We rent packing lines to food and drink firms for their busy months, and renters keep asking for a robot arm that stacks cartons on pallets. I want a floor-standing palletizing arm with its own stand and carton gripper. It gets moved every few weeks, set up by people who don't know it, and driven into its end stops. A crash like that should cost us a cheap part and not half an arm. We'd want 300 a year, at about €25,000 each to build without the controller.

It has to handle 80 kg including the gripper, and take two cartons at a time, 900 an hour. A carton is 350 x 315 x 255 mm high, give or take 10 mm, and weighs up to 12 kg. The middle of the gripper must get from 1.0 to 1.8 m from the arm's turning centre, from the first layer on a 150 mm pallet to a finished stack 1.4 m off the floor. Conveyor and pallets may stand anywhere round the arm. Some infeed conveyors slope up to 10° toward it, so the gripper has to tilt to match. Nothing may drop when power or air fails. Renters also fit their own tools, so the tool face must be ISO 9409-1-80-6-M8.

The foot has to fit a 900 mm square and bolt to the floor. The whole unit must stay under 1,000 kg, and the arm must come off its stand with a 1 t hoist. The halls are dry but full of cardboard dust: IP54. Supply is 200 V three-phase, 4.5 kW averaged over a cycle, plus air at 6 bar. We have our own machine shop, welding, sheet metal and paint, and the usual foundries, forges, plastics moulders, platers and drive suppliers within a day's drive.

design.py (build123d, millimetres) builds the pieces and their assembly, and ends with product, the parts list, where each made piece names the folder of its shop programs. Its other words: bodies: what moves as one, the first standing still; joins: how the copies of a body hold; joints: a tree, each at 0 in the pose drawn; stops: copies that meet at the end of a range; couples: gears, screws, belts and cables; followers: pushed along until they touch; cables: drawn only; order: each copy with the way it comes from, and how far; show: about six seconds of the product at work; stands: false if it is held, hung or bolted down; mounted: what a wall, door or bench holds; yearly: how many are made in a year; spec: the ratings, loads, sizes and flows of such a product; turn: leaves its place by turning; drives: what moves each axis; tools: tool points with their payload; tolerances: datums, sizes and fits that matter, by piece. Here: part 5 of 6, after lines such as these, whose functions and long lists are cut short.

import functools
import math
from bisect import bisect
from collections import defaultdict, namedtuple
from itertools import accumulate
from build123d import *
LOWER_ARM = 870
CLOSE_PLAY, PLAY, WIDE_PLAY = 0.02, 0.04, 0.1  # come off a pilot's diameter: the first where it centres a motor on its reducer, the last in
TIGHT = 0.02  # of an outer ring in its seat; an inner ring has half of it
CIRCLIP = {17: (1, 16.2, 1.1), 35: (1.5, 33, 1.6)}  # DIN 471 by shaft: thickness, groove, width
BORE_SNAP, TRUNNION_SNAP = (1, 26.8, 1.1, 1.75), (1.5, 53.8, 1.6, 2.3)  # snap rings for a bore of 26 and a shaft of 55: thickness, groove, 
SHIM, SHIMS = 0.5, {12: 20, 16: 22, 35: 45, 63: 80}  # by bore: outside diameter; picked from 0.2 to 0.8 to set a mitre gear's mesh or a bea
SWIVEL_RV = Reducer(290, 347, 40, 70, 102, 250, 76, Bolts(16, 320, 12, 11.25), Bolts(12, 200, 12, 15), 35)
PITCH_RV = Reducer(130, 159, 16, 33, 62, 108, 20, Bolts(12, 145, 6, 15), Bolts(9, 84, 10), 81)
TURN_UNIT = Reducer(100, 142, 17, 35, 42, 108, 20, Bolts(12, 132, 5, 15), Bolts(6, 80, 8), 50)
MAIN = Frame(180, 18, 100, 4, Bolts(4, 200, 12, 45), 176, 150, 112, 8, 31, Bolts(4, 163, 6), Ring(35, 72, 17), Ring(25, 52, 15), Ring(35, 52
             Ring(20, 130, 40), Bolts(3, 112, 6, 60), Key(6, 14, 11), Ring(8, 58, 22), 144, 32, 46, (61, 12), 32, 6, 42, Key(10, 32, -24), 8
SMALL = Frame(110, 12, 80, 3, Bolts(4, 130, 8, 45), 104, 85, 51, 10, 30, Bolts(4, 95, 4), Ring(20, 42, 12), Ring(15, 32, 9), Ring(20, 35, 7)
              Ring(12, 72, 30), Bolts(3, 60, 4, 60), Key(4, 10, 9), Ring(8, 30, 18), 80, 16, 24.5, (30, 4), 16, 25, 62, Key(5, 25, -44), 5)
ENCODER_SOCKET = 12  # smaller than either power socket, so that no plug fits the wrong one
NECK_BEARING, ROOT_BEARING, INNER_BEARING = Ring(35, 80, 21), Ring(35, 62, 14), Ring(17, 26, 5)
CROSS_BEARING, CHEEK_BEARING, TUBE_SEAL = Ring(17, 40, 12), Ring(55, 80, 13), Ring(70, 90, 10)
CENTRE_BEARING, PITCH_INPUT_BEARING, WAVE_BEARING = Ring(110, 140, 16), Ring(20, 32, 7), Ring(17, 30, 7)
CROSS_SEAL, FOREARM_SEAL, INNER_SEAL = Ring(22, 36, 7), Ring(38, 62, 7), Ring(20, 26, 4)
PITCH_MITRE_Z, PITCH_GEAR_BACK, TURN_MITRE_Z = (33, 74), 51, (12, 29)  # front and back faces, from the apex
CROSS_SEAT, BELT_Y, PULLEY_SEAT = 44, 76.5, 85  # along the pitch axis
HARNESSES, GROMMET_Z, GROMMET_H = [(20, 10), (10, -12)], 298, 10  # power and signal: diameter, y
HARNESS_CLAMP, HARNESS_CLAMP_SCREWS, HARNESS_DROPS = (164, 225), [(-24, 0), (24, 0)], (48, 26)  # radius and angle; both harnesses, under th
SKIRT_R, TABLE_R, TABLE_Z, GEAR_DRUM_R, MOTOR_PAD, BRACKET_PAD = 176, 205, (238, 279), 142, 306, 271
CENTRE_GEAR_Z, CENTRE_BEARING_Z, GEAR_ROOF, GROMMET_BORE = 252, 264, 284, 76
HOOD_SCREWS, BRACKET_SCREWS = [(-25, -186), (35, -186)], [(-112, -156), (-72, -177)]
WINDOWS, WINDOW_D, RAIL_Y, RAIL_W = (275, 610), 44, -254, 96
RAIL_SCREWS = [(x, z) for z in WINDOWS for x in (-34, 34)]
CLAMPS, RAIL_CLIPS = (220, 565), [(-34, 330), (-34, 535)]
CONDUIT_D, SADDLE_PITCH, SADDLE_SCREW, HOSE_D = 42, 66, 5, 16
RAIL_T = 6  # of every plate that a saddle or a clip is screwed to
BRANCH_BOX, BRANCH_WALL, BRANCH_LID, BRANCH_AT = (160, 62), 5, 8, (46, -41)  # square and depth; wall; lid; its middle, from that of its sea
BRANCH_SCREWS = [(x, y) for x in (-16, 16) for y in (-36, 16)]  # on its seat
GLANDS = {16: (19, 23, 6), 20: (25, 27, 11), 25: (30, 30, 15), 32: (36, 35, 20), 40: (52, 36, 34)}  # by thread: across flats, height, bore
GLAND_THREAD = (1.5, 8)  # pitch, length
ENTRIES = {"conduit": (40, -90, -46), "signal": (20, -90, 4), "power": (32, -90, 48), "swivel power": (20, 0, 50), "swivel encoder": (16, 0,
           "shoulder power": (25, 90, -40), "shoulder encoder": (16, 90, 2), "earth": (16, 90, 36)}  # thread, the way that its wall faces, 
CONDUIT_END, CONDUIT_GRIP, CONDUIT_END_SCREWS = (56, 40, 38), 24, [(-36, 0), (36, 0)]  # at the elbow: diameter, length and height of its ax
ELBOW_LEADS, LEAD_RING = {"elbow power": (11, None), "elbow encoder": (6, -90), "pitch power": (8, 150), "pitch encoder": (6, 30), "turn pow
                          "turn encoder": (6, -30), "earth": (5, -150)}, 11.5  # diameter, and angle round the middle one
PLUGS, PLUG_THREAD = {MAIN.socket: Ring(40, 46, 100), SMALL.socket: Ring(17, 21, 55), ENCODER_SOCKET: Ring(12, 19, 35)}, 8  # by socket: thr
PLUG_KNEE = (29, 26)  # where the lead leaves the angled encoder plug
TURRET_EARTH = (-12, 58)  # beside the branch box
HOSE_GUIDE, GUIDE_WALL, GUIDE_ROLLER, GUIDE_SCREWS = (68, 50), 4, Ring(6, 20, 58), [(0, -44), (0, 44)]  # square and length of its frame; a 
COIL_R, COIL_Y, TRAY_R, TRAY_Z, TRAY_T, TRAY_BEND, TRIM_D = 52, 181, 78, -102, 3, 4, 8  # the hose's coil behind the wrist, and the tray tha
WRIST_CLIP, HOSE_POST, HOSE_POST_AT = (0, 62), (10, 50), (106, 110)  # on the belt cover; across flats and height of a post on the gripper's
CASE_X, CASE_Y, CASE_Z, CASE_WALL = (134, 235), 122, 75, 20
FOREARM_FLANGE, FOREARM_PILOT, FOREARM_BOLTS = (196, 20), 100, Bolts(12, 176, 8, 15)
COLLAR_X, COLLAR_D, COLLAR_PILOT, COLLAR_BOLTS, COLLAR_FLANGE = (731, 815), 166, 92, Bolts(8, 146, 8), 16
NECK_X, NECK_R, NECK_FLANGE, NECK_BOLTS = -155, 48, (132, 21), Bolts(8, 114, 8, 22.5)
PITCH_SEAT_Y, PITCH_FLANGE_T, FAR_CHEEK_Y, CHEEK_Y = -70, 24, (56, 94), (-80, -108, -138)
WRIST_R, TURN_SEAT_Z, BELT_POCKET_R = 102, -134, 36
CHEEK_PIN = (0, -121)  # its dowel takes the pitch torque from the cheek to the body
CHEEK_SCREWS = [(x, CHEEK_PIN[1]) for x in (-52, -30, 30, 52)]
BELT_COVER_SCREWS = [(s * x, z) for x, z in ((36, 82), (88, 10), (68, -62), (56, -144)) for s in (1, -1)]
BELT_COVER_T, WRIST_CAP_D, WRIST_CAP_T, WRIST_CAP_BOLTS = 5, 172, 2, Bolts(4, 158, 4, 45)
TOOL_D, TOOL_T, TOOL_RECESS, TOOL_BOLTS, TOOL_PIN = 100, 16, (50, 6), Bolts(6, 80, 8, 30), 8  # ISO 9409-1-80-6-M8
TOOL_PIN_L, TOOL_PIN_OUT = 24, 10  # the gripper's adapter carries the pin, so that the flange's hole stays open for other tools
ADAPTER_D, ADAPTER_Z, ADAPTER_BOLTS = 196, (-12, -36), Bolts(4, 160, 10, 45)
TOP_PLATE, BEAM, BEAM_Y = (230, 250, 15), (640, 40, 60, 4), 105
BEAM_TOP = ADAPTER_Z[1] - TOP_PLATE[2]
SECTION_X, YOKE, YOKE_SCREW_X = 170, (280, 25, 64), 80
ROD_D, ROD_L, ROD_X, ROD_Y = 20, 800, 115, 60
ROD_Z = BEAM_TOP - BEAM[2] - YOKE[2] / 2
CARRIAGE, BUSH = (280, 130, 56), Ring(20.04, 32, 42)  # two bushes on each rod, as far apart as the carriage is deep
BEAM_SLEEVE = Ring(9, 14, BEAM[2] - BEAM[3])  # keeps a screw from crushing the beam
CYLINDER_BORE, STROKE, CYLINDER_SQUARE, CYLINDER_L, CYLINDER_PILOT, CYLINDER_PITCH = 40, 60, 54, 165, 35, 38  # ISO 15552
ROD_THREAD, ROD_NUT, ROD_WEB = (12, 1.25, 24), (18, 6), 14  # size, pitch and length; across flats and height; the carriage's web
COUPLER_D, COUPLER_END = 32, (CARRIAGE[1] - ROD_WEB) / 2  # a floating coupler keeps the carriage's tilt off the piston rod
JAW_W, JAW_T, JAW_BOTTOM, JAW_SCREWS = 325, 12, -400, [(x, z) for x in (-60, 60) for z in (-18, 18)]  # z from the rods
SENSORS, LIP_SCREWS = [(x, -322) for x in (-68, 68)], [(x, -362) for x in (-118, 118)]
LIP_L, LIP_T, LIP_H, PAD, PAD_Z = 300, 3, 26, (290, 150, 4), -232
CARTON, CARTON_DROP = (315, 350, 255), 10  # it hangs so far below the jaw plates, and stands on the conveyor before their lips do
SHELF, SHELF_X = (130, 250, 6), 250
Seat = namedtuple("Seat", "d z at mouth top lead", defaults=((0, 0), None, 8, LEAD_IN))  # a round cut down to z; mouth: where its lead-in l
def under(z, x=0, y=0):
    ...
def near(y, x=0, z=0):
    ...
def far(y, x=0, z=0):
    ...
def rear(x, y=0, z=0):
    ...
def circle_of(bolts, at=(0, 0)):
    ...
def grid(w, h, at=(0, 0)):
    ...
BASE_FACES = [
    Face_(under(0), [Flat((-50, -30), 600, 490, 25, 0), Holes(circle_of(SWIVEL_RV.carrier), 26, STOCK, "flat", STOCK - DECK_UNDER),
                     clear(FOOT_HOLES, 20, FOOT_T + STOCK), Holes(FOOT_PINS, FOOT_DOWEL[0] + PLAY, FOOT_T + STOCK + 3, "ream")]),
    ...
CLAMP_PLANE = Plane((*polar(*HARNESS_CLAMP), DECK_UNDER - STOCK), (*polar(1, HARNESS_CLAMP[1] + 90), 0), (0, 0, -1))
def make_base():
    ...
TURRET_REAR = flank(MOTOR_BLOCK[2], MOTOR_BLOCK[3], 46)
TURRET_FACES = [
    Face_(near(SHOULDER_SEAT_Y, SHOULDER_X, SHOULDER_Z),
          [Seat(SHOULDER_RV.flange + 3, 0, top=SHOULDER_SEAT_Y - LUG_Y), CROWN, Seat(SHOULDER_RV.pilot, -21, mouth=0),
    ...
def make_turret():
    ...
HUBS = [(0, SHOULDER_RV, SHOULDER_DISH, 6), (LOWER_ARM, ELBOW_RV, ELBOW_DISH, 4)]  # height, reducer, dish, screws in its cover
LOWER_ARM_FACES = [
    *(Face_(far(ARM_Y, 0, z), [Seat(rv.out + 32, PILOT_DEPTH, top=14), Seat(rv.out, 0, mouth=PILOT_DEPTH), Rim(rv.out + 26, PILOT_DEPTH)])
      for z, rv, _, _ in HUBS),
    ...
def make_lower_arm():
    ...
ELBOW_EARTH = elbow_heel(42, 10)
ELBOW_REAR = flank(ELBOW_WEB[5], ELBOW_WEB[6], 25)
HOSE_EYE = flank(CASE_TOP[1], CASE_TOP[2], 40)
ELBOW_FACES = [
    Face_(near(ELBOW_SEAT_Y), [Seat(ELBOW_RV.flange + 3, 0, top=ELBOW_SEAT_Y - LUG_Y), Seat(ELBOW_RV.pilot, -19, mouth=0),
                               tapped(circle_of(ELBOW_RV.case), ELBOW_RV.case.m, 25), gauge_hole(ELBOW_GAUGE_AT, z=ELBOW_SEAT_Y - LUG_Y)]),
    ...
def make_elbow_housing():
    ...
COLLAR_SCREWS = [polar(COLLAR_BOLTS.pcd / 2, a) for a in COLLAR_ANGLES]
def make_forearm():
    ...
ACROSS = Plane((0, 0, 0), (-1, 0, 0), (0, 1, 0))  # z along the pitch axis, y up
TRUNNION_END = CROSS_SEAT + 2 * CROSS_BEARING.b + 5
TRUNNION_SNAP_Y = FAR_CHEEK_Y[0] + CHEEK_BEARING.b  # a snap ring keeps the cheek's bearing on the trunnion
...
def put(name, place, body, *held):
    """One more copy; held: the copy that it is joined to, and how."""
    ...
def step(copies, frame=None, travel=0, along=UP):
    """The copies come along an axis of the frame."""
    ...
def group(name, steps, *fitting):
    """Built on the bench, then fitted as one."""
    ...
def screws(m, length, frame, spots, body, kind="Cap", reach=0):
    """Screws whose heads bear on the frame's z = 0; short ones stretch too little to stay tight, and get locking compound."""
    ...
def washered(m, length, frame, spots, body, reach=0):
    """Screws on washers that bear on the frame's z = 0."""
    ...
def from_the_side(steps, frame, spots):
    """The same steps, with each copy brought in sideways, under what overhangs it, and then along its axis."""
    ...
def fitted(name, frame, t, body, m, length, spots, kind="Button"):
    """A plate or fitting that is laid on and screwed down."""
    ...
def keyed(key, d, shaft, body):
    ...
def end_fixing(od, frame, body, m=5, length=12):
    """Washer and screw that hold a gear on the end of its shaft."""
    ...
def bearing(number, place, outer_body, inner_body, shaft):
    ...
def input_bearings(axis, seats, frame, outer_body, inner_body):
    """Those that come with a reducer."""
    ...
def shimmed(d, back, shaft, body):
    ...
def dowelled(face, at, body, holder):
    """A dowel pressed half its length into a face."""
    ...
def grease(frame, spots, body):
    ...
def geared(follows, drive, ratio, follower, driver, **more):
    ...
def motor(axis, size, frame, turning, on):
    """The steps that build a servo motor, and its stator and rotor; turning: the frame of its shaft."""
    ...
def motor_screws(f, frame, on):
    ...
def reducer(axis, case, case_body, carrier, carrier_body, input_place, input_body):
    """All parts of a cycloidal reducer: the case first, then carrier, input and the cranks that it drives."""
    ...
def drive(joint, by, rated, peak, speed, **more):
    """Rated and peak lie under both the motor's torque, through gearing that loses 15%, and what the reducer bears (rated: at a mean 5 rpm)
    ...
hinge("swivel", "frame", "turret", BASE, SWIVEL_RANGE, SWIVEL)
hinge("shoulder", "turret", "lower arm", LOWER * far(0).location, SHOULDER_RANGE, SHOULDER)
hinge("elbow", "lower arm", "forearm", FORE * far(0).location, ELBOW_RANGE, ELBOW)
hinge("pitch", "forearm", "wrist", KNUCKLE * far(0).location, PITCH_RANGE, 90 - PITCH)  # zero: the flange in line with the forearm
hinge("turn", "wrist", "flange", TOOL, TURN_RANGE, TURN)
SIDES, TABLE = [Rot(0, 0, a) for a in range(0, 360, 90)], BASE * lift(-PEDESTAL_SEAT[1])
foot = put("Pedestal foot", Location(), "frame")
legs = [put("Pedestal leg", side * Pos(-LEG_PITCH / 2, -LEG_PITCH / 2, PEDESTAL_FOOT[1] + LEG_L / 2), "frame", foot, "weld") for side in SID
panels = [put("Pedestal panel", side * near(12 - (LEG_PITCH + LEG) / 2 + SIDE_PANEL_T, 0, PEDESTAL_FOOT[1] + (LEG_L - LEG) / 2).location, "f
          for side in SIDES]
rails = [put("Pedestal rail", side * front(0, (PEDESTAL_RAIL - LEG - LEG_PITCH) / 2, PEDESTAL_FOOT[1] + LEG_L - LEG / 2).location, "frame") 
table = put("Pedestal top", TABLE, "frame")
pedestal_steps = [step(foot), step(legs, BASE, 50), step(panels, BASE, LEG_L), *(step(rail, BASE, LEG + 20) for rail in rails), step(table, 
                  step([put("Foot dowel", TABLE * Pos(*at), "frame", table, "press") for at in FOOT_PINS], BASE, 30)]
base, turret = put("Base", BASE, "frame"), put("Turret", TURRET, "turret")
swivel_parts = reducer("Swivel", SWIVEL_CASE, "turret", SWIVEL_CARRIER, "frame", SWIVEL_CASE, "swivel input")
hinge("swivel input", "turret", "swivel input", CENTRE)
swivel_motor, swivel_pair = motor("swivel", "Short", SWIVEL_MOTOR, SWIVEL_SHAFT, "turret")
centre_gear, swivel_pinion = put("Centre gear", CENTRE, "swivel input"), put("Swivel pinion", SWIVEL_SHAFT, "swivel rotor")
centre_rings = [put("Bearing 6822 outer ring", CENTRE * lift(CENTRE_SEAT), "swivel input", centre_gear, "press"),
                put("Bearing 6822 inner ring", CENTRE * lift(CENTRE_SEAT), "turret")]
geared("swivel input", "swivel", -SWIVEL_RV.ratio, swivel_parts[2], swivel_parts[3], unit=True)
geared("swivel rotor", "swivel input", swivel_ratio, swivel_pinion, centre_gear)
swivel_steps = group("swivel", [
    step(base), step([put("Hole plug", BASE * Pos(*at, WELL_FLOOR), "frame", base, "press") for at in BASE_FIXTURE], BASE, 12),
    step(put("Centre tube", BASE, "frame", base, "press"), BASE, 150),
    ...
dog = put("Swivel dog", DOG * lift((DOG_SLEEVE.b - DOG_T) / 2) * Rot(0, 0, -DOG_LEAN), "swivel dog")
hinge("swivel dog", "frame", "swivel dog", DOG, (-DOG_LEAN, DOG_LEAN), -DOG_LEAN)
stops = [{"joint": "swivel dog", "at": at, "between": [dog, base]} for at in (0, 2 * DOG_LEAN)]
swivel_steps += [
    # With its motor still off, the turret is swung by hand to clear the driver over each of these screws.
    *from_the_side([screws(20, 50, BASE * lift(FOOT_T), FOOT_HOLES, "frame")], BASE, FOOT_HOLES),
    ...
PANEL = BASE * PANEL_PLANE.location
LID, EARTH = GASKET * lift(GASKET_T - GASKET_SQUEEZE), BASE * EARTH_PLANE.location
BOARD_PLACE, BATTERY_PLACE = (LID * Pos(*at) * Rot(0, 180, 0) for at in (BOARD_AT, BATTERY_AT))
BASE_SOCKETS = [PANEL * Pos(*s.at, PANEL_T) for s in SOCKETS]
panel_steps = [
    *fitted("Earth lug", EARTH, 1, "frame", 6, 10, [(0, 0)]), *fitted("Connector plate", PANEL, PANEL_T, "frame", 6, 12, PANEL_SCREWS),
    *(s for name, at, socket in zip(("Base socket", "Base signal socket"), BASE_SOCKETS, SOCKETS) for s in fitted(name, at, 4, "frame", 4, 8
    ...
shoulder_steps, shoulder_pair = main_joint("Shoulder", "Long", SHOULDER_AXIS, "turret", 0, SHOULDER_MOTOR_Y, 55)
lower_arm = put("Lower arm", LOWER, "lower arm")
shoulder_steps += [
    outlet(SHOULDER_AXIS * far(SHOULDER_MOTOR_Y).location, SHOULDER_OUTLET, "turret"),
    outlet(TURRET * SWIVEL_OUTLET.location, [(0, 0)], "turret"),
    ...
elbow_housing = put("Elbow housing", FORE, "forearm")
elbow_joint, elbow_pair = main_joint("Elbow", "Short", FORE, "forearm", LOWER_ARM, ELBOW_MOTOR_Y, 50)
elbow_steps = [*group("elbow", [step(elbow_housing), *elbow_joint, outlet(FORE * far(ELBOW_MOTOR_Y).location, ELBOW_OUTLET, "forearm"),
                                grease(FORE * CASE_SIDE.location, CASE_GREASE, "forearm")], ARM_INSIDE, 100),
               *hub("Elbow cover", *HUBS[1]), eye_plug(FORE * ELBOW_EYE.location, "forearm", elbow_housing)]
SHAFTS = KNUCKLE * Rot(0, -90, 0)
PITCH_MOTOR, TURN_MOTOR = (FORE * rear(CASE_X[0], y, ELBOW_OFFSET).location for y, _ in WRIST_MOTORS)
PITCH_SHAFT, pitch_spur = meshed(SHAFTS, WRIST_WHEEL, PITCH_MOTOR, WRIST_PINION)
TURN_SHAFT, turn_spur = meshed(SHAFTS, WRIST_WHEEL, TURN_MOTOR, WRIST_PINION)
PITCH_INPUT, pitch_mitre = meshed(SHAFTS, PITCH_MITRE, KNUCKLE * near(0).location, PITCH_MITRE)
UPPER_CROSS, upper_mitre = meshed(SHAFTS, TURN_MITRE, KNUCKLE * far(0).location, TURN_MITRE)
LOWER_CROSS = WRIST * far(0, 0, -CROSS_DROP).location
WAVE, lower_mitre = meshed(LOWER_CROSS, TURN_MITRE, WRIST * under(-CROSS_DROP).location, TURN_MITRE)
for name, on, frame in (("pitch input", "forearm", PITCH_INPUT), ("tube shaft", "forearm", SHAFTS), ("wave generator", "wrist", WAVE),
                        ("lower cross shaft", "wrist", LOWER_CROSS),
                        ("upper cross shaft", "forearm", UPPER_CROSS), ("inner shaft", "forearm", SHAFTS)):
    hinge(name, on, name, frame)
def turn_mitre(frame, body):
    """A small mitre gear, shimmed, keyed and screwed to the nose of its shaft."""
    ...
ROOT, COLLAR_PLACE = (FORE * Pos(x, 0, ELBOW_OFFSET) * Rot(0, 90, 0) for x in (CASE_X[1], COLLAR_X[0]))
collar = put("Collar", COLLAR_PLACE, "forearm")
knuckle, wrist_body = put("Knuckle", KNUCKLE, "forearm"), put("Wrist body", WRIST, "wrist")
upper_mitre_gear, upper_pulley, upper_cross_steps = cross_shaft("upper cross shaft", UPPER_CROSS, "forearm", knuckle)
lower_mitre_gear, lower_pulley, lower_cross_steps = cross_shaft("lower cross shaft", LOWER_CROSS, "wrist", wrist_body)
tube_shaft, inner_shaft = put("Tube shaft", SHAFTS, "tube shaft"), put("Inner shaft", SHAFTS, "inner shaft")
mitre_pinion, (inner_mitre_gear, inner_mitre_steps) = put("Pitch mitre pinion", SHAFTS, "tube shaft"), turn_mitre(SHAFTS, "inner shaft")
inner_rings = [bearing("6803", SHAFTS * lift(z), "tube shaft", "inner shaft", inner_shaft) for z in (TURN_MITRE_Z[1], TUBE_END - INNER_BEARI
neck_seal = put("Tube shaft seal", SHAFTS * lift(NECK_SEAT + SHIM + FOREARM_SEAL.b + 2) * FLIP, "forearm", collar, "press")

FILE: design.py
shaft_steps = group("drive shafts", [
    step(tube_shaft), *group("collar", [step(collar), step(neck_seal, SHAFTS, 20, DOWN)], SHAFTS, 280, DOWN),
    shimmed(63, NECK_SEAT + SHIM, SHAFTS, "forearm"),
    step(bearing("6307", SHAFTS * lift(PITCH_MITRE_Z[1]), "forearm", "tube shaft", tube_shaft), SHAFTS, 80, DOWN),
    shimmed(35, PITCH_MITRE_Z[1], SHAFTS, "tube shaft"), keyed(TUBE_KEYS[0], 35, SHAFTS, "tube shaft"),
    step(mitre_pinion, SHAFTS, 60, DOWN), shimmed(35, PITCH_MITRE_Z[0], SHAFTS, "tube shaft"),
    step(put("Circlip 35", SHAFTS * lift(PINION_CLIP_Z - CIRCLIP[35][0]), "tube shaft"), SHAFTS, 20, DOWN),
    step(inner_shaft, SHAFTS, 860), step(inner_rings[0], SHAFTS, 30, DOWN),
    step(put("Bore snap ring", SHAFTS * lift(TURN_MITRE_Z[1] - BORE_SNAP[0]), "tube shaft"), SHAFTS, 25, DOWN),
    step(put("Inner shaft seal", SHAFTS * lift(INNER_SEAL_Z), "tube shaft", tube_shaft, "press"), SHAFTS, 40), step(inner_rings[1], SHAFTS, 35), *inner_mitre_steps], SHAFTS, 160)

PITCH_CASE, PITCH_CARRIER = (frame * near(-PITCH_RV_Z).location for frame in (KNUCKLE, WRIST))
pitch_parts, mitre_wheel = reducer("Pitch", PITCH_CASE, "forearm", PITCH_CARRIER, "wrist", PITCH_INPUT, "pitch input"), put("Pitch mitre gear", PITCH_INPUT,
    "pitch input")
pitch_steps = [*group("pitch reducer",
                      [step(pitch_parts), shimmed(PITCH_INPUT_D, PITCH_GEAR_BACK, PITCH_INPUT, "pitch input"),
                       keyed(PITCH_INPUT_KEY, PITCH_INPUT_D, PITCH_INPUT, "pitch input"), step(mitre_wheel, PITCH_INPUT, 30, DOWN),
                       *end_fixing(20, PITCH_INPUT * lift(PITCH_MITRE_Z[0]) * FLIP, "pitch input")], PITCH_CASE, 70),
               screws(PITCH_RV.case.m, 25, PITCH_CASE * lift(PITCH_RV.head), circle_of(PITCH_RV.case), "forearm")]

SPLINE = WRIST * under(TURN_SEAT_Z + TURN_UNIT.seat).location
wave_parts = [put("Circular spline", SPLINE, "wrist"), put("Flexspline", TOOL * under(TOOL_T + TURN_UNIT.length).location, "flange"),
              put("Wave generator", WAVE, "wave generator"), *input_bearings("Turn", WAVE_SEATS[:1], SPLINE, "wrist", "wave generator"),
              *input_bearings("Turn", WAVE_SEATS[1:], SPLINE, "flange", "wave generator")]
wave_mitre_gear, wave_mitre_steps = turn_mitre(WAVE, "wave generator")
wave_mitre_steps[1] = {"put": wave_mitre_steps[1]["put"], "path": [list(way(WAVE, (4, 0, 0))), list(way(WAVE, (0, 0, -25)))]}
# A seal on the gear's hub shuts the floor of the mitres' chamber, and keeps its grease out of the unit.
wave_mitre_steps.insert(2, step(put("Turn unit seal", SPLINE * lift(INNER_SEAL.b) * FLIP, "wrist", wave_parts[0], "press"), SPLINE, 25, DOWN))
tool_flange, timing_belt = put("Tool flange", TOOL, "flange"), put("Timing belt", WRIST * far(0).location, "wrist")
CHEEK, BELT_COVER = WRIST * near(CHEEK_Y[2]).location, WRIST * Plane((0, FAR_CHEEK_Y[1], 0), ACROSS.x_dir, ACROSS.z_dir).location
tray = put("Hose tray", WRIST, "wrist")
TENSIONER_PLACE = WRIST * far(TRUNNION_END).location * Pos(*TENSIONER_AT)
wrist_steps = [
    step(bearing("6911", WRIST * far(FAR_CHEEK_Y[0]).location, "wrist", "forearm", knuckle), BELT_COVER, 40),
    step(put("Trunnion snap ring", KNUCKLE * far(TRUNNION_SNAP_Y).location, "forearm"), BELT_COVER, 25),
    *group("wrist body", [step(wrist_body), *lower_cross_steps, *group("turn unit", [step(wave_parts), *wave_mitre_steps], SPLINE, 70),
                          screws(TURN_UNIT.case.m, 30, SPLINE * lift(TURN_UNIT.head), circle_of(TURN_UNIT.case), "wrist", reach=10),
                          step(tool_flange, TOOL, 20, DOWN),
                          screws(8, 20, TOOL * under(8.5).location, TOOL_FIXING, "flange", reach=10)], BELT_COVER, 220),
    *group("belt drive", [step([upper_pulley, lower_pulley]), {"put": [timing_belt], "in_place": "wound"}], BELT_COVER, 40),
    *end_fixing(24, UPPER_CROSS * lift(PULLEY_SEAT), "upper cross shaft"), *end_fixing(24, LOWER_CROSS * lift(PULLEY_SEAT), "lower cross shaft"),
    step([put(f"Tensioner {part}", TENSIONER_PLACE, "wrist") for part in ("hub", "roller")], BELT_COVER, 25),
    screws(6, 25, TENSIONER_PLACE * lift(TENSIONER_H), [(0, 0)], "wrist", "Button"),
    *fitted("Wrist belt cover", BELT_COVER, BELT_COVER_T, "wrist", 5, 16, [at for at in BELT_COVER_SCREWS if at not in TRAY_SCREWS]),
    step(tray, BELT_COVER, 20), screws(5, 16, BELT_COVER * lift(BELT_COVER_T + TRAY_T), TRAY_SCREWS, "wrist", "Button"),
    step(put("Edge trim", WRIST, "wrist", tray, "clamp"), BELT_COVER, 2 * TRAY_R),
    *(step(put(name, WRIST * port.location, "wrist"), WRIST * port.location, 14) for name, port in zip(("Grease nipple", "Screw plug"), WRIST_PORTS)),
    dowelled(WRIST * near(CHEEK_Y[0]).location, CHEEK_PIN, "wrist", wrist_body), step(put("Wrist cheek", WRIST, "wrist"), CHEEK, 60),
    *washered(PITCH_RV.carrier.m, 25, CHEEK * lift(-CARRIER_SINK - 1), circle_of(PITCH_RV.carrier), "wrist", reach=14),
    *washered(8, 35, WRIST * near(CHEEK_Y[1] + CHEEK_SINK).location, CHEEK_SCREWS, "wrist", reach=12), grease(CHEEK * lift(-7), [(0, 0)], "wrist"),
    *fitted("Wrist cap", CHEEK * lift(-1), WRIST_CAP_T, "wrist", WRIST_CAP_BOLTS.m, 10, circle_of(WRIST_CAP_BOLTS))]

forearm, pitch_wheel, turn_wheel = put("Forearm", ROOT, "forearm"), put("Pitch wheel", SHAFTS, "tube shaft"), put("Turn wheel", SHAFTS, "inner shaft")
forearm_steps = [
    dowelled(ROOT, (0, FOREARM_BOLTS.pcd / 2), "forearm", elbow_housing),
    *group("forearm", [
        step(knuckle), *upper_cross_steps, dowelled(KNUCKLE * rear(NECK_X).location, (NECK_BOLTS.pcd / 2, 0), "forearm", knuckle), *shaft_steps,
        screws(NECK_BOLTS.m, 80, COLLAR_PLACE * under(COLLAR_L - COLLAR_GRIP).location, circle_of(NECK_BOLTS), "forearm", reach=COLLAR_L),
        dowelled(COLLAR_PLACE * FLIP, (0, -COLLAR_BOLTS.pcd / 2), "forearm", collar), step(forearm, SHAFTS, 620),
        screws(COLLAR_BOLTS.m, 100, COLLAR_PLACE * lift(COLLAR_X[1] - COLLAR_X[0]), COLLAR_SCREWS, "forearm"),
        step(put("Screw plug", KNUCKLE * KNUCKLE_PLUG.location, "forearm"), KNUCKLE, 14),
        step(put("Tube shaft seal", SHAFTS * lift(ROOT_SEAT - FOREARM_SEAL.b - 1), "forearm", forearm, "press"), SHAFTS, 90),
        step(bearing("6007", SHAFTS * lift(ROOT_SEAT), "forearm", "tube shaft", tube_shaft), SHAFTS, 80), keyed(TUBE_KEYS[1], 35, SHAFTS, "tube shaft"),
        step(pitch_wheel, SHAFTS, 70),
        step(put("Circlip 35", SHAFTS * lift(PITCH_WHEEL_BACK), "tube shaft"), SHAFTS, 35), keyed(INNER_KEY, 17, SHAFTS, "inner shaft"),
        step(turn_wheel, SHAFTS, 30),
        step(put("Circlip 17", SHAFTS * lift(TURN_WHEEL_BACK), "inner shaft"), SHAFTS, 10)], ROOT, 100),
    # A long bit reaches these screws along their axes, outside the collar.
    *from_the_side(washered(FOREARM_BOLTS.m, 35, ROOT * lift(FOREARM_FLANGE[1]), circle_of(FOREARM_BOLTS), "forearm"), ROOT, circle_of(FOREARM_BOLTS)),
    *pitch_steps, *wrist_steps]

wrist_pinions = []
for name, mount, shaft, seat, ratings in (("pitch", PITCH_MOTOR, PITCH_SHAFT, lift(-SMALL.reach - 1), (410, 1000, 170)),
                                          ("turn", TURN_MOTOR, TURN_SHAFT, lift(-SMALL.shoulder) * FLIP, (96, 280, 350))):
    built, pair = motor(name, "Small", mount, shaft, "forearm")
    wrist_pinions.append(put("Wrist pinion", shaft * seat, f"{name} rotor"))
    drive(name, pair, *ratings, brake=True, **({"with": "pitch"} if name == "turn" else {}))
    forearm_steps += [*group(f"{name} motor",
        [*built, step(wrist_pinions[-1], mount, 50, DOWN), *end_fixing(20, shaft * lift(-SMALL.reach - 1) * FLIP, f"{name} rotor")], mount, 90),
        motor_screws(SMALL, mount, "forearm")]

geared("pitch input", "pitch", -PITCH_RV.ratio, pitch_parts[2], pitch_parts[3], unit=True)
geared("tube shaft", "pitch input", 1 / pitch_mitre, mitre_pinion, mitre_wheel)
geared("pitch rotor", "tube shaft", pitch_spur, wrist_pinions[0], pitch_wheel)
geared("wave generator", "turn", TURN_UNIT.ratio, wave_parts[2], wave_parts[1], unit=True)
geared("lower cross shaft", "wave generator", 1 / lower_mitre, lower_mitre_gear, wave_mitre_gear)
couples.append({"follows": "upper cross shaft", "drive": "lower cross shaft", "between": [upper_pulley, lower_pulley], "belt": timing_belt})
geared("inner shaft", "upper cross shaft", 1 / upper_mitre, inner_mitre_gear, upper_mitre_gear)
geared("turn rotor", "inner shaft", turn_spur, wrist_pinions[1], turn_wheel)

# ---------------------------------------------------------------- branch box, plugs, saddles and clips of harness and hose
BOX_SEAT, ELBOW_SEAT = TURRET * TURRET_REAR.location * HALF_TURN, FORE * ELBOW_REAR.location * HALF_TURN
BRANCH, GUIDE = BOX_SEAT * Pos(*BRANCH_AT), TABLE * PEDESTAL_EYE.location
RAIL = LOWER * near(RAIL_Y).location
SADDLES = [("turret", TURRET * Pos(*BRACKET_CLAMP, BRACKET_PAD + RAIL_T) * Rot(0, 0, -90)), *(("lower arm", RAIL * Pos(0, z, RAIL_T)) for z in CLAMPS)]
CLIPS = [("turret", TURRET * Pos(*BRACKET_CLIP, BRACKET_PAD + RAIL_T) * HALF_TURN, -1),
         *(("lower arm", RAIL * Pos(*at, RAIL_T) * Rot(0, 0, 90), 1) for at in RAIL_CLIPS),
         ("forearm", FORE * HOSE_EYE.location * HALF_TURN, 1), ("forearm", COLLAR_PLACE * COLLAR_EYE.location, 1),
         ("wrist", BELT_COVER * Pos(*WRIST_CLIP, BELT_COVER_T) * HALF_TURN, 1)]  # link, place, the hose's way along x
WEAR_RING = LOWER * Pos(-20, -412, LOWER_ARM + 60) * Rot(-15, 0, 0)  # it rides on the conduit's loop, and keeps it off the arm's head
EARTHS = [("turret", BOX_SEAT * Pos(*TURRET_EARTH) * Rot(0, 0, 90)), ("forearm", FORE * ELBOW_EARTH.location * Rot(0, 0, 90))]

harness_steps = [
    *(s for body, at in EARTHS for s in fitted("Earth lug", at, 1, body, 6, 10, [(0, 0)])),
    *group("branch box", [step(put("Branch box", BRANCH, "turret")),
                          *(step(put(f"Gland M{d}", BRANCH * entry(name), "turret"), BRANCH * entry(name), 12) for name, (d, _, _) in ENTRIES.items())], BRANCH, 60),
    screws(6, 16, BOX_SEAT * lift(BRANCH_WALL), BRANCH_SCREWS, "turret", "Button", reach=BRANCH_BOX[1]),
    *fitted("Branch box lid", BRANCH * lift(BRANCH_BOX[1]), BRANCH_LID, "turret", 5, 16, LID_SCREWS),
    *fitted("Conduit end", ELBOW_SEAT, 6, "forearm", 6, 20, CONDUIT_END_SCREWS, "Cap"),
    *(step(put(name, at, body), at, 2 * PLUG_THREAD) for name, at, body, _ in reversed(plugs.values())),
    *fitted("Conduit bracket", TURRET * lift(BRACKET_PAD), RAIL_T, "turret", 8, 20, BRACKET_SCREWS, "Cap"),
    *fitted("Conduit rail", RAIL, RAIL_T, "lower arm", 6, 16, RAIL_SCREWS),
    *(s for body, at in SADDLES for s in fitted("Conduit saddle", at, 2, body, SADDLE_SCREW, 8, saddle_screws((0, 0)))),
    *(s for body, at, _ in CLIPS for s in fitted("Hose clip", at, 3, body, 6, 20 if body == "wrist" else 12, [(0, 0)])),
    step([put("Hose guide frame", GUIDE, "frame"), *(put("Hose guide roller", GUIDE * axle, "frame") for axle in GUIDE_AXLES)], GUIDE, 30),
    screws(8, 16, GUIDE * lift(GUIDE_WALL), GUIDE_SCREWS, "frame"),
    step(put("Conduit wear ring", WEAR_RING, "lower arm"), RAIL, 60)]

# ---------------------------------------------------------------- gripper: in each section a cylinder pulls the far jaw toward the fixed one
YOKE_IN = BEAM_Y - YOKE[1] / 2
CARTON_Y = JAW_T + PAD[2] - YOKE_IN
ROD_DRAWN = CARTON_Y + CARTON[1] + PAD[2] - YOKE_IN - ROD_OUT - CARRIAGE[1]  # of the stroke, with a carton in the jaws
air_ports, sensor_tips = [], []


def jaw(frame, body, outside):
    """Plate, pad and lip; the frame's z points away from the carton, and its origin lies on the plate's inner face."""
    plate = put("Jaw plate", frame, body)
    pad = put("Jaw pad", frame * Pos(0, PAD_Z, -PAD[2]), body, plate, "glue")
    lip = put("Carton lip", frame * Pos(0, JAW_BOTTOM, JAW_T) * Rot(-90, 0, 0), body)
    heads = frame * lift(JAW_T) if outside else frame * Rot(0, 180, 0)
    return pad, [step(plate), step(pad, frame, 20, DOWN), step(lip, frame, 40),
                 screws(5, 12, frame * lift(JAW_T + LIP_T), LIP_SCREWS, body, "Button")], screws(8, 30, heads, JAW_SCREWS, body)


def gripper_section(side, x):
    moving = f"{side} jaw"
    across = TOOL * Plane((x, 0, ROD_Z), ACROSS.x_dir, ACROSS.z_dir).location
    fixed_at, cylinder_at = across * Rot(0, 180, 0) * lift(YOKE_IN), across * lift(YOKE_IN)
    piston_at = cylinder_at * lift(ROD_DRAWN)
    carriage_at = piston_at * lift(ROD_OUT)
    yokes, carriage = [put("Rod yoke", at, "flange") for at in (cylinder_at, fixed_at)], put("Jaw carriage", carriage_at, moving)
    cylinder = [put("Cylinder body", cylinder_at, "flange"), put("Cylinder rod", piston_at, moving)]
    rods = [put("Guide rod", across * Pos(*at, ROD_Y), "flange") for at in RODS]
    _, near_steps, near_screws = jaw(fixed_at * lift(-JAW_T), "flange", False)
    far_pad, far_steps, far_screws = jaw(carriage_at * lift(CARRIAGE[1]), moving, True)
    ports, sensors = [cylinder_at * port.location for port in PORTS], [fixed_at * Pos(*at) for at in SENSORS]
    carton = put("Carton", TOOL * Pos(x, CARTON_Y + CARTON[1] / 2, ROD_Z + JAW_BOTTOM - CARTON_DROP), "flange")
    air_ports.extend(ports)
    sensor_tips.extend(sensors)
    # The range ends on the carton, with ROD_DRAWN of the stroke in hand; empty, the jaw shuts that much further
    joints.append({"name": moving, "type": "slide", "on": "flange", "moves": moving, "at": list(point(carriage_at)), "axis": list(way(across)),
                   "range": [0, STROKE - ROD_DRAWN]})
    stops.extend([{"joint": moving, "at": 0, "between": [far_pad, carton]}, {"joint": moving, "at": STROKE - ROD_DRAWN, "between": cylinder[::-1]}])
    drive(moving, cylinder, 633, 633, 250)
    return carton, group(f"{side} section", [
        step(yokes[0]), step(cylinder, across, 90, DOWN),
        screws(6, 30, cylinder_at * lift(YOKE[1] - 8), grid(CYLINDER_PITCH, CYLINDER_PITCH), "flange", reach=10),
        step([put("Air fitting", at, "flange") for at in ports], ports[0], 15),
        step(put("Rod nut, thread lock", carriage_at, moving), across, 30),
        step([put(f"Coupler {part}", carriage_at, moving) for part in ("socket", "body")], across, 30),
        step(rods, across, ROD_L),
        *group(f"{side} fixed jaw", [*near_steps, step([put("Carton sensor", at, "flange") for at in sensors], fixed_at, 15), step(yokes[1], fixed_at, 30),
                                     near_screws], fixed_at, 300),
        step([put("Rod set screw, thread lock", yoke * near(2 - YOKE[2] / 2, 0, YOKE[1] / 2).location * Pos(*at), "flange") for yoke in (cylinder_at, fixed_at)
              for at in RODS], TOOL, 25, DOWN),
        *group(f"{side} carriage", [step(carriage),
                                    *(step([put("Ball bush", carriage_at * Pos(*at, z), moving, carriage, "glue") for at in RODS], across, CARRIAGE[1] + 5)
                                                      for z in (0, CARRIAGE[1] - BUSH.b))], across, 400),
        step(put("Rod nut, thread lock", carriage_at * lift(COUPLER_END + ROD_WEB), moving), across, CARRIAGE[1]),
        *group(f"{side} moving jaw", far_steps, across, 60),
        far_screws,
        *(step([put("Rod plug", across * Pos(*at, ROD_Y) * end * lift(ROD_L / 2), "flange", rod, "press") for at, rod in zip(RODS, rods)], across * end, 12)
          for end in (Location(), FLIP))], TOOL, 60, DOWN)


PLATE_TOP = TOOL * lift(ADAPTER_Z[1])
SHELVES = [TOOL * Pos(s * SHELF_X, 0, BEAM_TOP) for s in (1, -1)]
POST = PLATE_TOP * Pos(*HOSE_POST_AT) * Rot(0, 0, -20)  # its clip takes the hose's pull close to the wrist, so that it sweeps no valve or tube
BEAMS = [TOOL * Plane((0, y, BEAM_TOP - BEAM[2] / 2), UP, (1, 0, 0)).location for y in (-BEAM_Y, BEAM_Y)]
beams = [put("Gripper beam", at, "flange") for at in BEAMS]
cartons, sections = zip(*(gripper_section(side, s * SECTION_X) for side, s in (("left", -1), ("right", 1))))
adapter = put("Gripper adapter", TOOL, "flange")
gripper_steps = [*group("gripper", [
    step(adapter), step(put("Tool pin", TOOL * Pos(*PIN_AT, TOOL_PIN_OUT - TOOL_PIN_L), "flange", adapter, "glue"), TOOL, 30),
    step(put("Gripper plate", TOOL * lift(BEAM_TOP), "flange"), TOOL, 30, DOWN),
    screws(ADAPTER_BOLTS.m, 35, TOOL * under(BEAM_TOP).location, circle_of(ADAPTER_BOLTS), "flange"),
    *(s for beam, y in zip(beams, (-BEAM_Y, BEAM_Y)) for s in group(f"{'near' if y < 0 else 'far'} beam", [
        step(beam), step([put("Beam sleeve", TOOL * Pos(x, y, BEAM_TOP - BEAM_SLEEVE.b), "flange") for _, x in BEAM_HOLE_LINE], TOOL, BEAM[2])], TOOL, 30,
        DOWN)),
    *(step([put("Tube plug", at * end * lift(BEAM[0] / 2), "flange", beam, "press") for at, beam in zip(BEAMS, beams)], BEAMS[0] * end, 20)
      for end in (Location(), FLIP)),
    *sections[0], *sections[1], screws(8, 90, PLATE_TOP, [p for p in BEAM_SCREWS if abs(p[0]) < SECTION_X], "flange"),
    *(s for at, name in zip(SHELVES, ("Valve terminal", "Sensor box"))
      for s in (*fitted("Gripper shelf", at, SHELF[2], "flange", 8, 80, [(0, -BEAM_Y), (0, BEAM_Y)], "Cap"),
                                                                                 *fitted(name, at * lift(SHELF[2]), 4, "flange", 5, 10, SHELF_SCREWS)))], TOOL,
                                                                                 100, DOWN),
    screws(8, 35, TOOL * under(ADAPTER_Z[1] + 14).location, circle_of(TOOL_BOLTS), "flange", reach=15),
    step(put("Hose post", POST, "flange"), POST, 12), *fitted("Hose clip", POST * lift(HOSE_POST[1]), 3, "flange", 6, 12, [(0, 0)]),
    step(list(cartons), TOOL, CARTON[2] + 10, DOWN)]


# ================================================================ cables
# Rails, all from the controller, through the two sockets on the base:
#   200 V three-phase from its five drives, in ETFE cores, by the power socket and harness, the turret's branch box and the conduit:
#       axis       rated   peak    core      pole    back-EMF at full speed
#       swivel     26 A    63 A    4 mm2     70 A    146 V
#       shoulder   57 A    111 A   10 mm2    125 A   169 V
#       elbow      26 A    48 A    4 mm2     70 A    167 V
#       pitch      7 A     16 A    1 mm2     16 A    129 V
#       turn       7 A     7 A     1 mm2     16 A    164 V
#     full torque and full speed meet only for moments, which the drives' DC link carries: the supply's 4.5 kVA is the mean of a cycle;
#     the earth core goes to a lug of its own on base, turret and elbow housing, and to the frame of each motor
#   24 V, 5 A from its brake outputs: two cores of each motor lead; the two-channel stop circuit cuts the drives and drops the brakes
#   5 V, 1.5 A to the five encoders, with their serial pairs: signal socket, battery board, signal harness, the same way to each encoder socket
#   3.6 V from the lithium pack on the battery board keeps the encoders' counts with the supply off
# The controller holds the fuses and the motors' overload protection; the board fuses the 5 V, and its diodes keep the pack from being charged.
# The loom has no terminals between the base and the motors' plugs, whose contacts are crimped on after threading. In the branch box the cores pass from
# the harnesses' jackets into those of the leads, each encoder's in a screen of its own; there and in the conduit they are left undrawn
# From the cell, in the black hose: a tube of 8 with air at 6 bar, and a lead with 24 V, 1 A and a screened CANopen pair from the controller. Both go to the
# valve terminal, whose node drives the four coils and reads the sensor box: four carton sensors, and four reed switches whose leads are left undrawn
cables = []


def on(body, frame, *spots):
    """Points of a cable's way that a body carries."""
    return [(body, point(frame, *at), None) for at in spots]


def through(body, frame, at=(0, 0, 0), along=UP):
    """A point where a clamp, gland or plug sets the cable's direction."""
    return [(body, point(frame, *at), way(frame, along).normalized())]


def cable(d, finish, *stretches):
    spots = [spot for stretch in stretches for spot in stretch]
    headings = [held or ((b[1] - p).normalized() + (p - a[1]).normalized() if a[1] != p != b[1] else b[1] - a[1]).normalized()
                for a, (_, p, held), b in zip(spots[:1] + spots, spots, spots[1:] + spots[-1:])]
    cables.append({"d": d, "finish": finish, "through": [[body, list(p), list(heading)] for (body, p, _), heading in zip(spots, headings)]})


def plug(lead):
    """The end of a lead at its motor."""
    _, at, body, d = plugs[lead]
    return through(body, at, (0, *PLUG_KNEE), (0, -1, 0)) if d == ENCODER_SOCKET else through(body, at, (0, 0, PLUGS[d].b), DOWN)


def gland(name, along=UP):
    """Out of the branch box through a gland, or into it."""
    ends = (-GLAND_THREAD[1], GLANDS[ENTRIES[name][0]][1])
    return [spot for z in ends[::along[2]] for spot in through("turret", BRANCH * entry(name), (0, 0, z), along)]


def from_conduit(lead):
    """Out through the seal of the conduit's end."""
    return [spot for z in (CONDUIT_END[1] - CONDUIT_GRIP, 0) for spot in through("forearm", ELBOW_SEAT * CONDUIT_MOUTH.location, (*lead_at(lead), z), DOWN)]


def coil(body, frame, start, angle, radii, heights):
    """Clockwise about the frame's z through an angle, from the first radius and height to the second."""
    part = lambda ends, a: ends[0] + (ends[1] - ends[0]) * a / angle
    slope = lambda ends, a: (ends[1] - ends[0]) / (part(radii, a) * math.radians(angle))
    return [spot for a in range(0, angle + 1, 45) for spot in through(body, frame * Rot(0, 0, start - a), (part(radii, a), 0, part(heights, a)),
                                                                      (slope(radii, a), -1, slope(heights, a)))]


JACKET, ALONG_X, ALONG_Y = "black rubber", (1, 0, 0), (0, 1, 0)
CLAMP = BASE * CLAMP_PLANE.location
# Both harnesses are torsion cable for 180 degrees a metre. From the clamp under the deck they lie in a loose coil, then rise through the centre tube:
# 1.5 m are free up to the turret's grommet, so half a turn of the swivel twists them by 120 degrees a metre at most.
for name, (d, y), drop, low, corner, start in zip(("power", "signal"), HARNESSES, HARNESS_DROPS, (12, 30), ((-205, -178, 370), (-225, -150, 330)), (
        through("frame", BASE_SOCKETS[0], (0, -36, -22), DOWN) + on("frame", BASE, (-212, 14, 30)),
        through("frame", BOARD_PLACE, (*BOARD_PLUGS[1], STANDOFF + BOARD_T)) + on("frame", BASE, (-205, -62, 56)))):
    bend, lid, inner = 3 * d + 4, GROMMET_Z + GROMMET_H, 120
    cable(d, JACKET, start, through("frame", CLAMP, (0, 0, drop), ALONG_X), coil("frame", BASE * FLIP, 90, 360, (176, inner), (-low - 4, -low)),
          coil("frame", BASE * Pos(64, (y - inner) / 2, low) * FLIP, 90, 180, [(inner + y) / 2] * 2, (0, 0)),
          through("frame", BASE, (0, y, low + 64)), through("turret", TURRET, (0, y, lid)),
          through("turret", TURRET, (0, y - bend, lid + bend), (0, -1, 0)), through("turret", TURRET, (-66, y - 130, lid + bend), (-1, 0, 0)),
          through("turret", TURRET, corner, (-1, 0, 0)), gland(name, DOWN))
cable(8, JACKET, through("frame", BASE_SOCKETS[1], (0, 0, -22), DOWN), through("frame", PANEL, (5, 0, -56), ALONG_X),
      through("frame", BOARD_PLACE, (*BOARD_PLUGS[0], STANDOFF + BOARD_T), DOWN))
for link, lug, lead in (("frame", EARTH, through("frame", BASE_SOCKETS[0], (0, 24, -22), DOWN)),
                        (*EARTHS[0], gland("earth") + on("turret", TURRET, (-254, 142, 274))), (*EARTHS[1], from_conduit("earth") + on("forearm", FORE, (-127, 98, 102)))):
    cable(5, "#9bbf30 plastic", lead, through(link, lug, (21, 0, 3.7), (-1, 0, 0)))  # earth
cable(2, "#c8323c plastic", through("frame", BATTERY_PLACE, (20, 0, 18)),
      through("frame", BOARD_PLACE, (*BOARD_BATTERY, STANDOFF + BOARD_T), DOWN))  # both leads of the pack

conduit = [through(body, at, (0, 0, CONDUIT_D / 2 + 0.3), ALONG_Y) for body, at in SADDLES]
# Only glands and saddles hold the conduit. Its two loops are free, and swing with the links: 670 mm at the shoulder, between saddles that are
# never more than 570 mm apart, and 870 mm from the upper saddle to its end on the elbow, which are never more than 570 mm apart.
cable(CONDUIT_D, "#8d908c plastic", through("turret", BRANCH * entry("conduit"), (0, 0, GLANDS[ENTRIES["conduit"][0]][1] - CONDUIT_GRIP)), gland("conduit")[1:],
      through(*SADDLES[0], (0, -38, CONDUIT_D / 2), ALONG_Y), conduit[0],
      through("lower arm", LOWER, (-30, -262, -194), (0.75, -0.08, 0.66)), through("lower arm", LOWER, (50, -278, 2), (-0.1, -0.05, 1)), *conduit[1:],
      through("lower arm", LOWER, (-8, -330, 700), (-0.08, -0.6, 0.8)), through("lower arm", WEAR_RING),
      *(through("forearm", ELBOW_SEAT * CONDUIT_MOUTH.location, (0, 0, CONDUIT_END[1] - deep), DOWN) for deep in (0, CONDUIT_GRIP)))

# To each motor: power with brake, then encoder
for lead, spots in {"swivel power": [], "swivel encoder": [(-266, -20, 512)],
                    "shoulder power": [(-200, 298, 350), (0, 406, 385)], "shoulder encoder": [(-190, 202, 365), (9, 379, 486)]}.items():
    cable(GLANDS[ENTRIES[lead][0]][2], JACKET, gland(lead), on("turret", TURRET, *spots), plug(lead))
for lead, spots in {"elbow power": [(-109, 217, 150)], "elbow encoder": [(-98, 201, 122), (-84, 292, 68)],
                    "pitch power": [(-153, 105, 156), (-149, 115, 190)], "pitch encoder": [(-88, 67, 166)],
                    "turn power": [(-123, 72, 196), (-121, -22, 210)], "turn encoder": [(-74, 65, 164), (-62, 5, 180)]}.items():
    cable(ELBOW_LEADS[lead][0], JACKET, from_conduit(lead), on("forearm", FORE, *spots), plug(lead))
for link, frame, f, stack in motors:  # under each cover: from the sockets to winding, brake and encoder
    (at, d), (*_, brake_top, crown) = lead_way(f), stations(f, stack)
    pins_z, brake_pin = crown - SOCKET_TAIL, (f.socket_r - f.socket / 4, 0)
    cable(d, JACKET, through(link, frame, (*at, pins_z), DOWN), through(link, frame, (*at, f.start + stack + f.turns), DOWN))
    cable(2.5, JACKET, through(link, frame, (*brake_pin, pins_z), DOWN), through(link, frame, (*brake_pin, brake_top), DOWN))
    bend = f.socket_r - f.encoder.od / 2
    cable(2.5, JACKET, through(link, frame, (-f.socket_r, 0, pins_z), DOWN),
          through(link, frame, (-f.encoder.od / 2, 0, max(pins_z - bend, brake_top + 3)), ALONG_X))

VALVES, SENSOR_BOX = (at * lift(SHELF[2]) for at in SHELVES)
hose = [through(body, at, (0, *HOSE_CLIP), (s, 0, 0)) for body, at, s in CLIPS]
HOSE_END = POST * Pos(15, HOSE_CLIP[0], HOSE_POST[1] + HOSE_CLIP[1])
# On the pedestal the hose runs between four rollers: the swivel draws up to 0.8 m from the 1.2 m bight on the floor, and the hose's weight takes it back
# For the pitch it makes one loose turn: 590 mm lie between the clips on collar and wrist, which are never more than 330 mm apart
# Between its clips on wrist and gripper it is set in four springy turns, which lie on the tray and give 1.3 m to wrap round the wrist as the flange turns
COIL, coil_low = WRIST * Pos(0, COIL_Y, 0) * FLIP, -TRAY_Z - (TRAY_T + TRIM_D + HOSE_D) / 2
coil_high, clip_high = coil_low - 3 * (HOSE_D + 1), HOSE_CLIP[0] - WRIST_CLIP[1]
cable(HOSE_D, JACKET, coil("frame", Pos(-640, -27, HOSE_D / 2) * FLIP, 90, 360, (175, 195), (0, 0)),
      through("frame", Location(), (-390, -222, 250), (0.1, 0, 1)), *(through("frame", GUIDE * GUIDE_AXIS.location, (0, 0, s * HOSE_GUIDE[1] / 2)) for s in (-1, 1)),
      on("turret", TURRET, (-360, -60, 270), (-270, -230, 395)), hose[0],
      on("turret", TURRET, (60, -324, 365)), on("lower arm", LOWER, (0, -322, -10), (-40, -312, 170)), *hose[1:3],
      on("lower arm", LOWER, (-52, -290, 800), (-52, -290, 1075)), on("forearm", FORE, (-20, -138, 266)),
      *hose[3:5], on("forearm", KNUCKLE, (-177, 40, 104), (-77, 120, 56)),
      coil("wrist", COIL, 90, 360, (COIL_R, COIL_R), (clip_high - 1.5 * HOSE_D, clip_high))[:-2], hose[5],
      coil("wrist", COIL, 90, 360, (COIL_R, COIL_R), (clip_high, coil_high))[2:-2],
      coil("wrist", COIL, 90, 1080, (COIL_R, COIL_R), (coil_high, coil_low)), on("flange", TOOL, (-6, 138, 86)),
      through("flange", POST * lift(HOSE_POST[1]), (-15, *HOSE_CLIP), ALONG_X), through("flange", HOSE_END, along=ALONG_X))
# Out of the hose: air, then supply and bus
cable(8, "#3d8fe0 plastic", through("flange", HOSE_END, (0, 0, -3), ALONG_X), on("flange", TOOL, (186, 108, 4)), through("flange", VALVES, AIR_INLET, (0, -1, 0)))
cable(6, JACKET, through("flange", HOSE_END, (0, 0, 4), ALONG_X), on("flange", TOOL, (213, 109, 45), (273, 45, 67)), through("flange", VALVES, BUS_INLET, DOWN))
for k, port in enumerate(air_ports):
    at = (VALVES.inverse() * port).position
    outlet = (-24 + 22 * (k // 2), 14 - 28 * (k % 2), 62)
    past_the_wrist = [(-70, 2.6 * at.Y - 20, 85), (-SHELF_X, 3 * at.Y / 2 + math.copysign(70, at.Y), 30)]
    round_the_end = [(x - 2 * SHELF_X, y, z) for x, y, z in ((90, -40, 78), (-20, 0, 92), (-105, -35, 45), (-90, at.Y, -18), (12, at.Y, -20))]
    detour = [((at.X + outlet[0]) / 2, (at.Y + outlet[1]) / 2, 96)] if k > 1 else past_the_wrist + (round_the_end if k else [(at.X + 45, at.Y * 1.15, 45)])
    cable(8, "#3d8fe0 plastic", through("flange", VALVES, outlet), on("flange", VALVES, *detour), through("flange", port, (0, 0, 20), DOWN))
for k, tip in enumerate(sensor_tips):
    x, y = (TOOL.inverse() * tip).position.X, -BEAM_Y - BEAM[1] / 2 - 8 - 5 * k
    inlet = (40 * (k % 2) - 20, 70 * (k // 2) - 35, 62)
    cable(4, "#c8323c plastic", through("flange", tip, (0, 0, 22)), on("flange", TOOL, (x, y - 6, ROD_Z - 280), (x, y, ROD_Z - 60), (x - 25, y, BEAM_TOP - 22)),
          on("flange", TOOL, *([(-SECTION_X, y, BEAM_TOP - 10 - 6 * k)] if x > 0 else [])),
          on("flange", SENSOR_BOX, (inlet[0], -112, 48 + 6 * k), (inlet[0], inlet[1] - 26, 88)), through("flange", SENSOR_BOX, inlet, DOWN))
cable(6, JACKET, through("flange", VALVES, (26, 35, 40), ALONG_Y), on("flange", TOOL, (SHELF_X - 20, 125, 5), (0, 160, -30), (20 - SHELF_X, 140, -20)),
      through("flange", SENSOR_BOX, (0, 60, 30), (0, -1, 0)))


# ================================================================ tolerances
def skin(face, seat):
    """A point on a seat's wall, just under its lead-in."""
    return list(face.plane.from_local_coords((seat.at[0] + seat.d / 2, seat.at[1], seat.mouth - seat.lead - 1)))


SEAT_POSITION, IN_LINE, SEAT_DEPTH = 0.05, 0.03, 0.05  # with the pilots' play, the gears' centres stay within 0.18 and their backlash between 0.07 and 0.33
SWIVEL_SEAT_POSITION = 0.07  # the swivel reducer's seat and the spigot in it are beyond the boring head, and are milled in one set-up
MOTOR_IN_LINE = 0.05  # of a motor's seat to its reducer's: the run-out that reducers of this size allow at their input
HUB_POSITION = 0.3  # no gears mesh across the lower arm, and the controller is given its measured length


def bored(faces, datum=0, position=SEAT_POSITION, coaxial=IN_LINE, milled=()):
    """Every seat with a lead-in is H7; one of them, and the face on which its mate bears, are the datums for the places of the others."""
    seats = [(face, cut) for face in faces for cut in face.cuts if isinstance(cut, Seat) and cut.mouth is not None]
    face, seat = seats[datum]
    bearing_face = (seat.d / 2 - 4, 0, seat.z) if seat.mouth else (seat.d / 2 + 4, 0, 0)
    in_line = lambda other, cut: math.hypot(*tuple(face.plane.to_local_coords(other.plane.from_local_coords((*cut.at, 0))))[:2]) < 1
    zone = lambda other, cut: dict(milled).get(cut.d, coaxial if in_line(other, cut) else position)
    return {"general": "ISO 2768-mK", "datums": [list(face.plane.from_local_coords(bearing_face)), skin(face, seat)],
            "features": [{"at": skin(*each), "size": "H7", "ra": 1.6, **({} if each is seats[datum] else {"position": zone(*each)})}
                         for each in seats]}


tolerances = {"Base": bored(BASE_FACES), "Turret": bored(TURRET_FACES, coaxial=MOTOR_IN_LINE, milled=[(SWIVEL_RV.pilot, SWIVEL_SEAT_POSITION)]),
              "Lower arm": bored(LOWER_ARM_FACES[:len(HUBS)], position=HUB_POSITION),
              "Elbow housing": bored(ELBOW_FACES, coaxial=MOTOR_IN_LINE), "Knuckle": bored(KNUCKLE_FACES), "Wrist body": bored(WRIST_BODY_FACES, datum=-1),
              "Wrist cheek": bored(WRIST_CHEEK_FACES),
              "Forearm": {"general": "ISO 2768-mK", "datums": [[FOREARM_PILOT / 2 + 4, 0, 0], [(FOREARM_PILOT - PLAY) / 2, 0, -CASE_WALL / 2]],
                          "features": [{"at": [ROOT_BEARING.od / 2, 0, -CASE_WALL / 2], "size": "H7", "position": IN_LINE, "ra": 1.6}]},
              "Collar": {"general": "ISO 2768-mK", "datums": [[NECK_BEARING.od / 2 + 4, 0, COLLAR_L], [(NECK_BEARING.od - PLAY) / 2, 0, COLLAR_L + 10]],
                         "features": [{"at": [NECK_BEARING.od / 2 - 2, 0, COLLAR_END], "place": SEAT_DEPTH}]}}
tolerances["Knuckle"]["features"].append({"at": [-PITCH_MITRE_Z[1], NECK_BEARING.od / 2 - 1, 0], "place": SEAT_DEPTH})
tolerances["Knuckle"]["features"].append({"at": [CHEEK_BEARING.d / 2, FAR_CHEEK_Y[0] + CHEEK_BEARING.b / 2, 0], "size": "js7"})
tolerances["Turret"]["features"].append({"at": [(CENTRE_BEARING.d - PLAY) / 2, 0, CENTRE_BEARING_Z + CENTRE_BEARING.b / 2], "size": "js7", "position": SWIVEL_SEAT_POSITION})
for size, f in (("Main", MAIN), ("Small", SMALL)):  # their pilots are h7 on the nominal size
    pilot = [(f.pilot - CLOSE_PLAY) / 2, 0, -f.pilot_h / 2]
    tolerances[f"{size} front shield"] = {"general": "ISO 2768-mK", "datums": [[f.pilot / 2 + 4, 0, 0], pilot],
                                          "features": [{"at": pilot, "size": [-CLOSE_PLAY / 2, CLOSE_PLAY]},
                                                       {"at": [(f.front.od - TIGHT) / 2, 0, stations(f, 0)[0] + f.front.b / 2], "position": IN_LINE}]}
PIN_POSITION = 0.04  # of the tool pin's hole in flange and adapter; the play of the adapter's spigot takes up both
recess, spigot = ([d / 2, 0, 2] for d in (TOOL_RECESS[0], TOOL_RECESS[0] - WIDE_PLAY))
tolerances["Tool flange"] = {"general": "ISO 2768-mK", "datums": [[TOOL_RECESS[0] / 2 + 4, 0, 0], recess],
                             "features": [{"at": recess, "size": "H7", "ra": 1.6},
                                          {"at": [PIN_AT[0] + TOOL_PIN / 2, 0, TOOL_T / 2], "size": "H7", "position": PIN_POSITION, "ra": 1.6},
                                          {"at": [(TOOL_D - PLAY) / 2, 0, TOOL_T / 2], "size": [PLAY - 0.054, PLAY]}]}  # h8 on the nominal size
tolerances["Gripper adapter"] = {"general": "ISO 2768-mK", "datums": [[TOOL_RECESS[0] / 2 + 4, 0, 0], spigot],
                                 "features": [{"at": spigot, "size": "js7"},
                                              {"at": [PIN_AT[0] + TOOL_PIN / 2, 0, -TOOL_PIN], "size": "H7", "position": PIN_POSITION, "ra": 1.6}]}

if __name__ == "__main__":
    assembly = Compound(children=[
        *[place * make_base() for place in places["Base"]],  # Base
        *[place * make_turret() for place in places["Turret"]],  # Turret
        *[place * make_lower_arm() for place in places["Lower arm"]],  # Lower arm
        *[place * make_knuckle() for place in places["Knuckle"]],  # Knuckle
        *[place * make_elbow_housing() for place in places["Elbow housing"]],  # Elbow housing
        *[place * make_forearm() for place in places["Forearm"]],  # Forearm
        *[place * make_wrist_body() for place in places["Wrist body"]],  # Wrist body
        *[place * make_wrist_cheek() for place in places["Wrist cheek"]],  # Wrist cheek
        *[place * make_collar() for place in places["Collar"]],  # Collar
        *[place * make_wrist_belt_cover() for place in places["Wrist belt cover"]],  # Wrist belt cover
        *[place * make_lobe_cap() for place in places["Lobe cap"]],  # Lobe cap
        *[place * make_shoulder_cover() for place in places["Shoulder cover"]],  # Shoulder cover
        *[place * make_elbow_cover() for place in places["Elbow cover"]],  # Elbow cover
        *[place * make_conduit_rail() for place in places["Conduit rail"]],  # Conduit rail
        *[place * make_wrist_cap() for place in places["Wrist cap"]],  # Wrist cap
        *[place * make_connector_plate() for place in places["Connector plate"]],  # Connector plate
        *[place * make_battery_cover() for place in places["Battery cover"]],  # Battery cover
        *[place * make_swivel_dog() for place in places["Swivel dog"]],  # Swivel dog
        *[place * make_shoulder_stop_tube() for place in places["Shoulder stop tube"]],  # Shoulder stop tube
        *[place * make_elbow_stop_tube() for place in places["Elbow stop tube"]],  # Elbow stop tube
        *[place * make_harness_hood() for place in places["Harness hood"]],  # Harness hood
        *[place * make_conduit_bracket() for place in places["Conduit bracket"]],  # Conduit bracket
        *[place * make_carton_lip() for place in places["Carton lip"]],  # Carton lip
        *[place * make_hose_tray() for place in places["Hose tray"]],  # Hose tray
        *[place * make_pedestal_top() for place in places["Pedestal top"]],  # Pedestal top
        *[place * make_pedestal_foot() for place in places["Pedestal foot"]],  # Pedestal foot
        *[place * make_pedestal_leg() for place in places["Pedestal leg"]],  # Pedestal leg
        *[place * make_pedestal_rail() for place in places["Pedestal rail"]],  # Pedestal rail
        *[place * make_pedestal_panel() for place in places["Pedestal panel"]],  # Pedestal panel
        *[place * make_main_front_shield() for place in places["Main front shield"]],  # Main front shield
        *[place * make_small_front_shield() for place in places["Small front shield"]],  # Small front shield
        *[place * make_main_rear_shield() for place in places["Main rear shield"]],  # Main rear shield
        *[place * make_small_rear_shield() for place in places["Small rear shield"]],  # Small rear shield
        *[place * make_gripper_beam() for place in places["Gripper beam"]],  # Gripper beam
        *[place * make_gripper_plate() for place in places["Gripper plate"]],  # Gripper plate
        *[place * make_gripper_shelf() for place in places["Gripper shelf"]],  # Gripper shelf
        *[place * make_short_motor_housing() for place in places["Short motor housing"]],  # Short motor housing
        *[place * make_long_motor_housing() for place in places["Long motor housing"]],  # Long motor housing
        *[place * make_small_motor_housing() for place in places["Small motor housing"]],  # Small motor housing
        *[place * make_main_motor_cover() for place in places["Main motor cover"]],  # Main motor cover
        *[place * make_small_motor_cover() for place in places["Small motor cover"]],  # Small motor cover
        *[place * make_short_motor_shaft() for place in places["Short motor shaft"]],  # Short motor shaft
        *[place * make_long_motor_shaft() for place in places["Long motor shaft"]],  # Long motor shaft
        *[place * make_small_motor_shaft() for place in places["Small motor shaft"]],  # Small motor shaft
        *[place * make_tube_shaft() for place in places["Tube shaft"]],  # Tube shaft
        *[place * make_inner_shaft() for place in places["Inner shaft"]],  # Inner shaft
        *[place * make_cross_shaft() for place in places["Cross shaft"]],  # Cross shaft
        *[place * make_swivel_pinion() for place in places["Swivel pinion"]],  # Swivel pinion
        *[place * make_centre_gear() for place in places["Centre gear"]],  # Centre gear
        *[place * make_wrist_pinion() for place in places["Wrist pinion"]],  # Wrist pinion
        *[place * make_pitch_wheel() for place in places["Pitch wheel"]],  # Pitch wheel
        *[place * make_turn_wheel() for place in places["Turn wheel"]],  # Turn wheel
        *[place * make_tool_flange() for place in places["Tool flange"]],  # Tool flange
        *[place * make_centre_tube() for place in places["Centre tube"]],  # Centre tube
        *[place * make_guide_rod() for place in places["Guide rod"]],  # Guide rod
        *[place * make_gripper_adapter() for place in places["Gripper adapter"]],  # Gripper adapter
        *[place * make_rod_yoke() for place in places["Rod yoke"]],  # Rod yoke
        *[place * make_jaw_carriage() for place in places["Jaw carriage"]],  # Jaw carriage
        *[place * make_jaw_plate() for place in places["Jaw plate"]],  # Jaw plate
        *[place * make_jaw_pad() for place in places["Jaw pad"]],  # Jaw pad
        *[place * make_battery_gasket() for place in places["Battery gasket"]],  # Battery gasket
        *[place * make_battery_board() for place in places["Battery board"]],  # Battery board
        *[place * make_outer_ring(MAIN.front) for place in places["Bearing 6207 outer ring"]],  # Bearing 6207 outer ring
        *[place * make_inner_ring(MAIN.front) for place in places["Bearing 6207 inner ring"]],  # Bearing 6207 inner ring
        *[place * make_outer_ring(MAIN.rear) for place in places["Bearing 6205 outer ring"]],  # Bearing 6205 outer ring
        *[place * make_inner_ring(MAIN.rear) for place in places["Bearing 6205 inner ring"]],  # Bearing 6205 inner ring
        *[place * make_outer_ring(SMALL.front) for place in places["Bearing 6004 outer ring"]],  # Bearing 6004 outer ring
        *[place * make_inner_ring(SMALL.front) for place in places["Bearing 6004 inner ring"]],  # Bearing 6004 inner ring
        *[place * make_outer_ring(SMALL.rear) for place in places["Bearing 6002 outer ring"]],  # Bearing 6002 outer ring
        *[place * make_inner_ring(SMALL.rear) for place in places["Bearing 6002 inner ring"]],  # Bearing 6002 inner ring
        *[place * make_outer_ring(NECK_BEARING) for place in places["Bearing 6307 outer ring"]],  # Bearing 6307 outer ring
        *[place * make_inner_ring(NECK_BEARING) for place in places["Bearing 6307 inner ring"]],  # Bearing 6307 inner ring
        *[place * make_outer_ring(ROOT_BEARING) for place in places["Bearing 6007 outer ring"]],  # Bearing 6007 outer ring
        *[place * make_inner_ring(ROOT_BEARING) for place in places["Bearing 6007 inner ring"]],  # Bearing 6007 inner ring
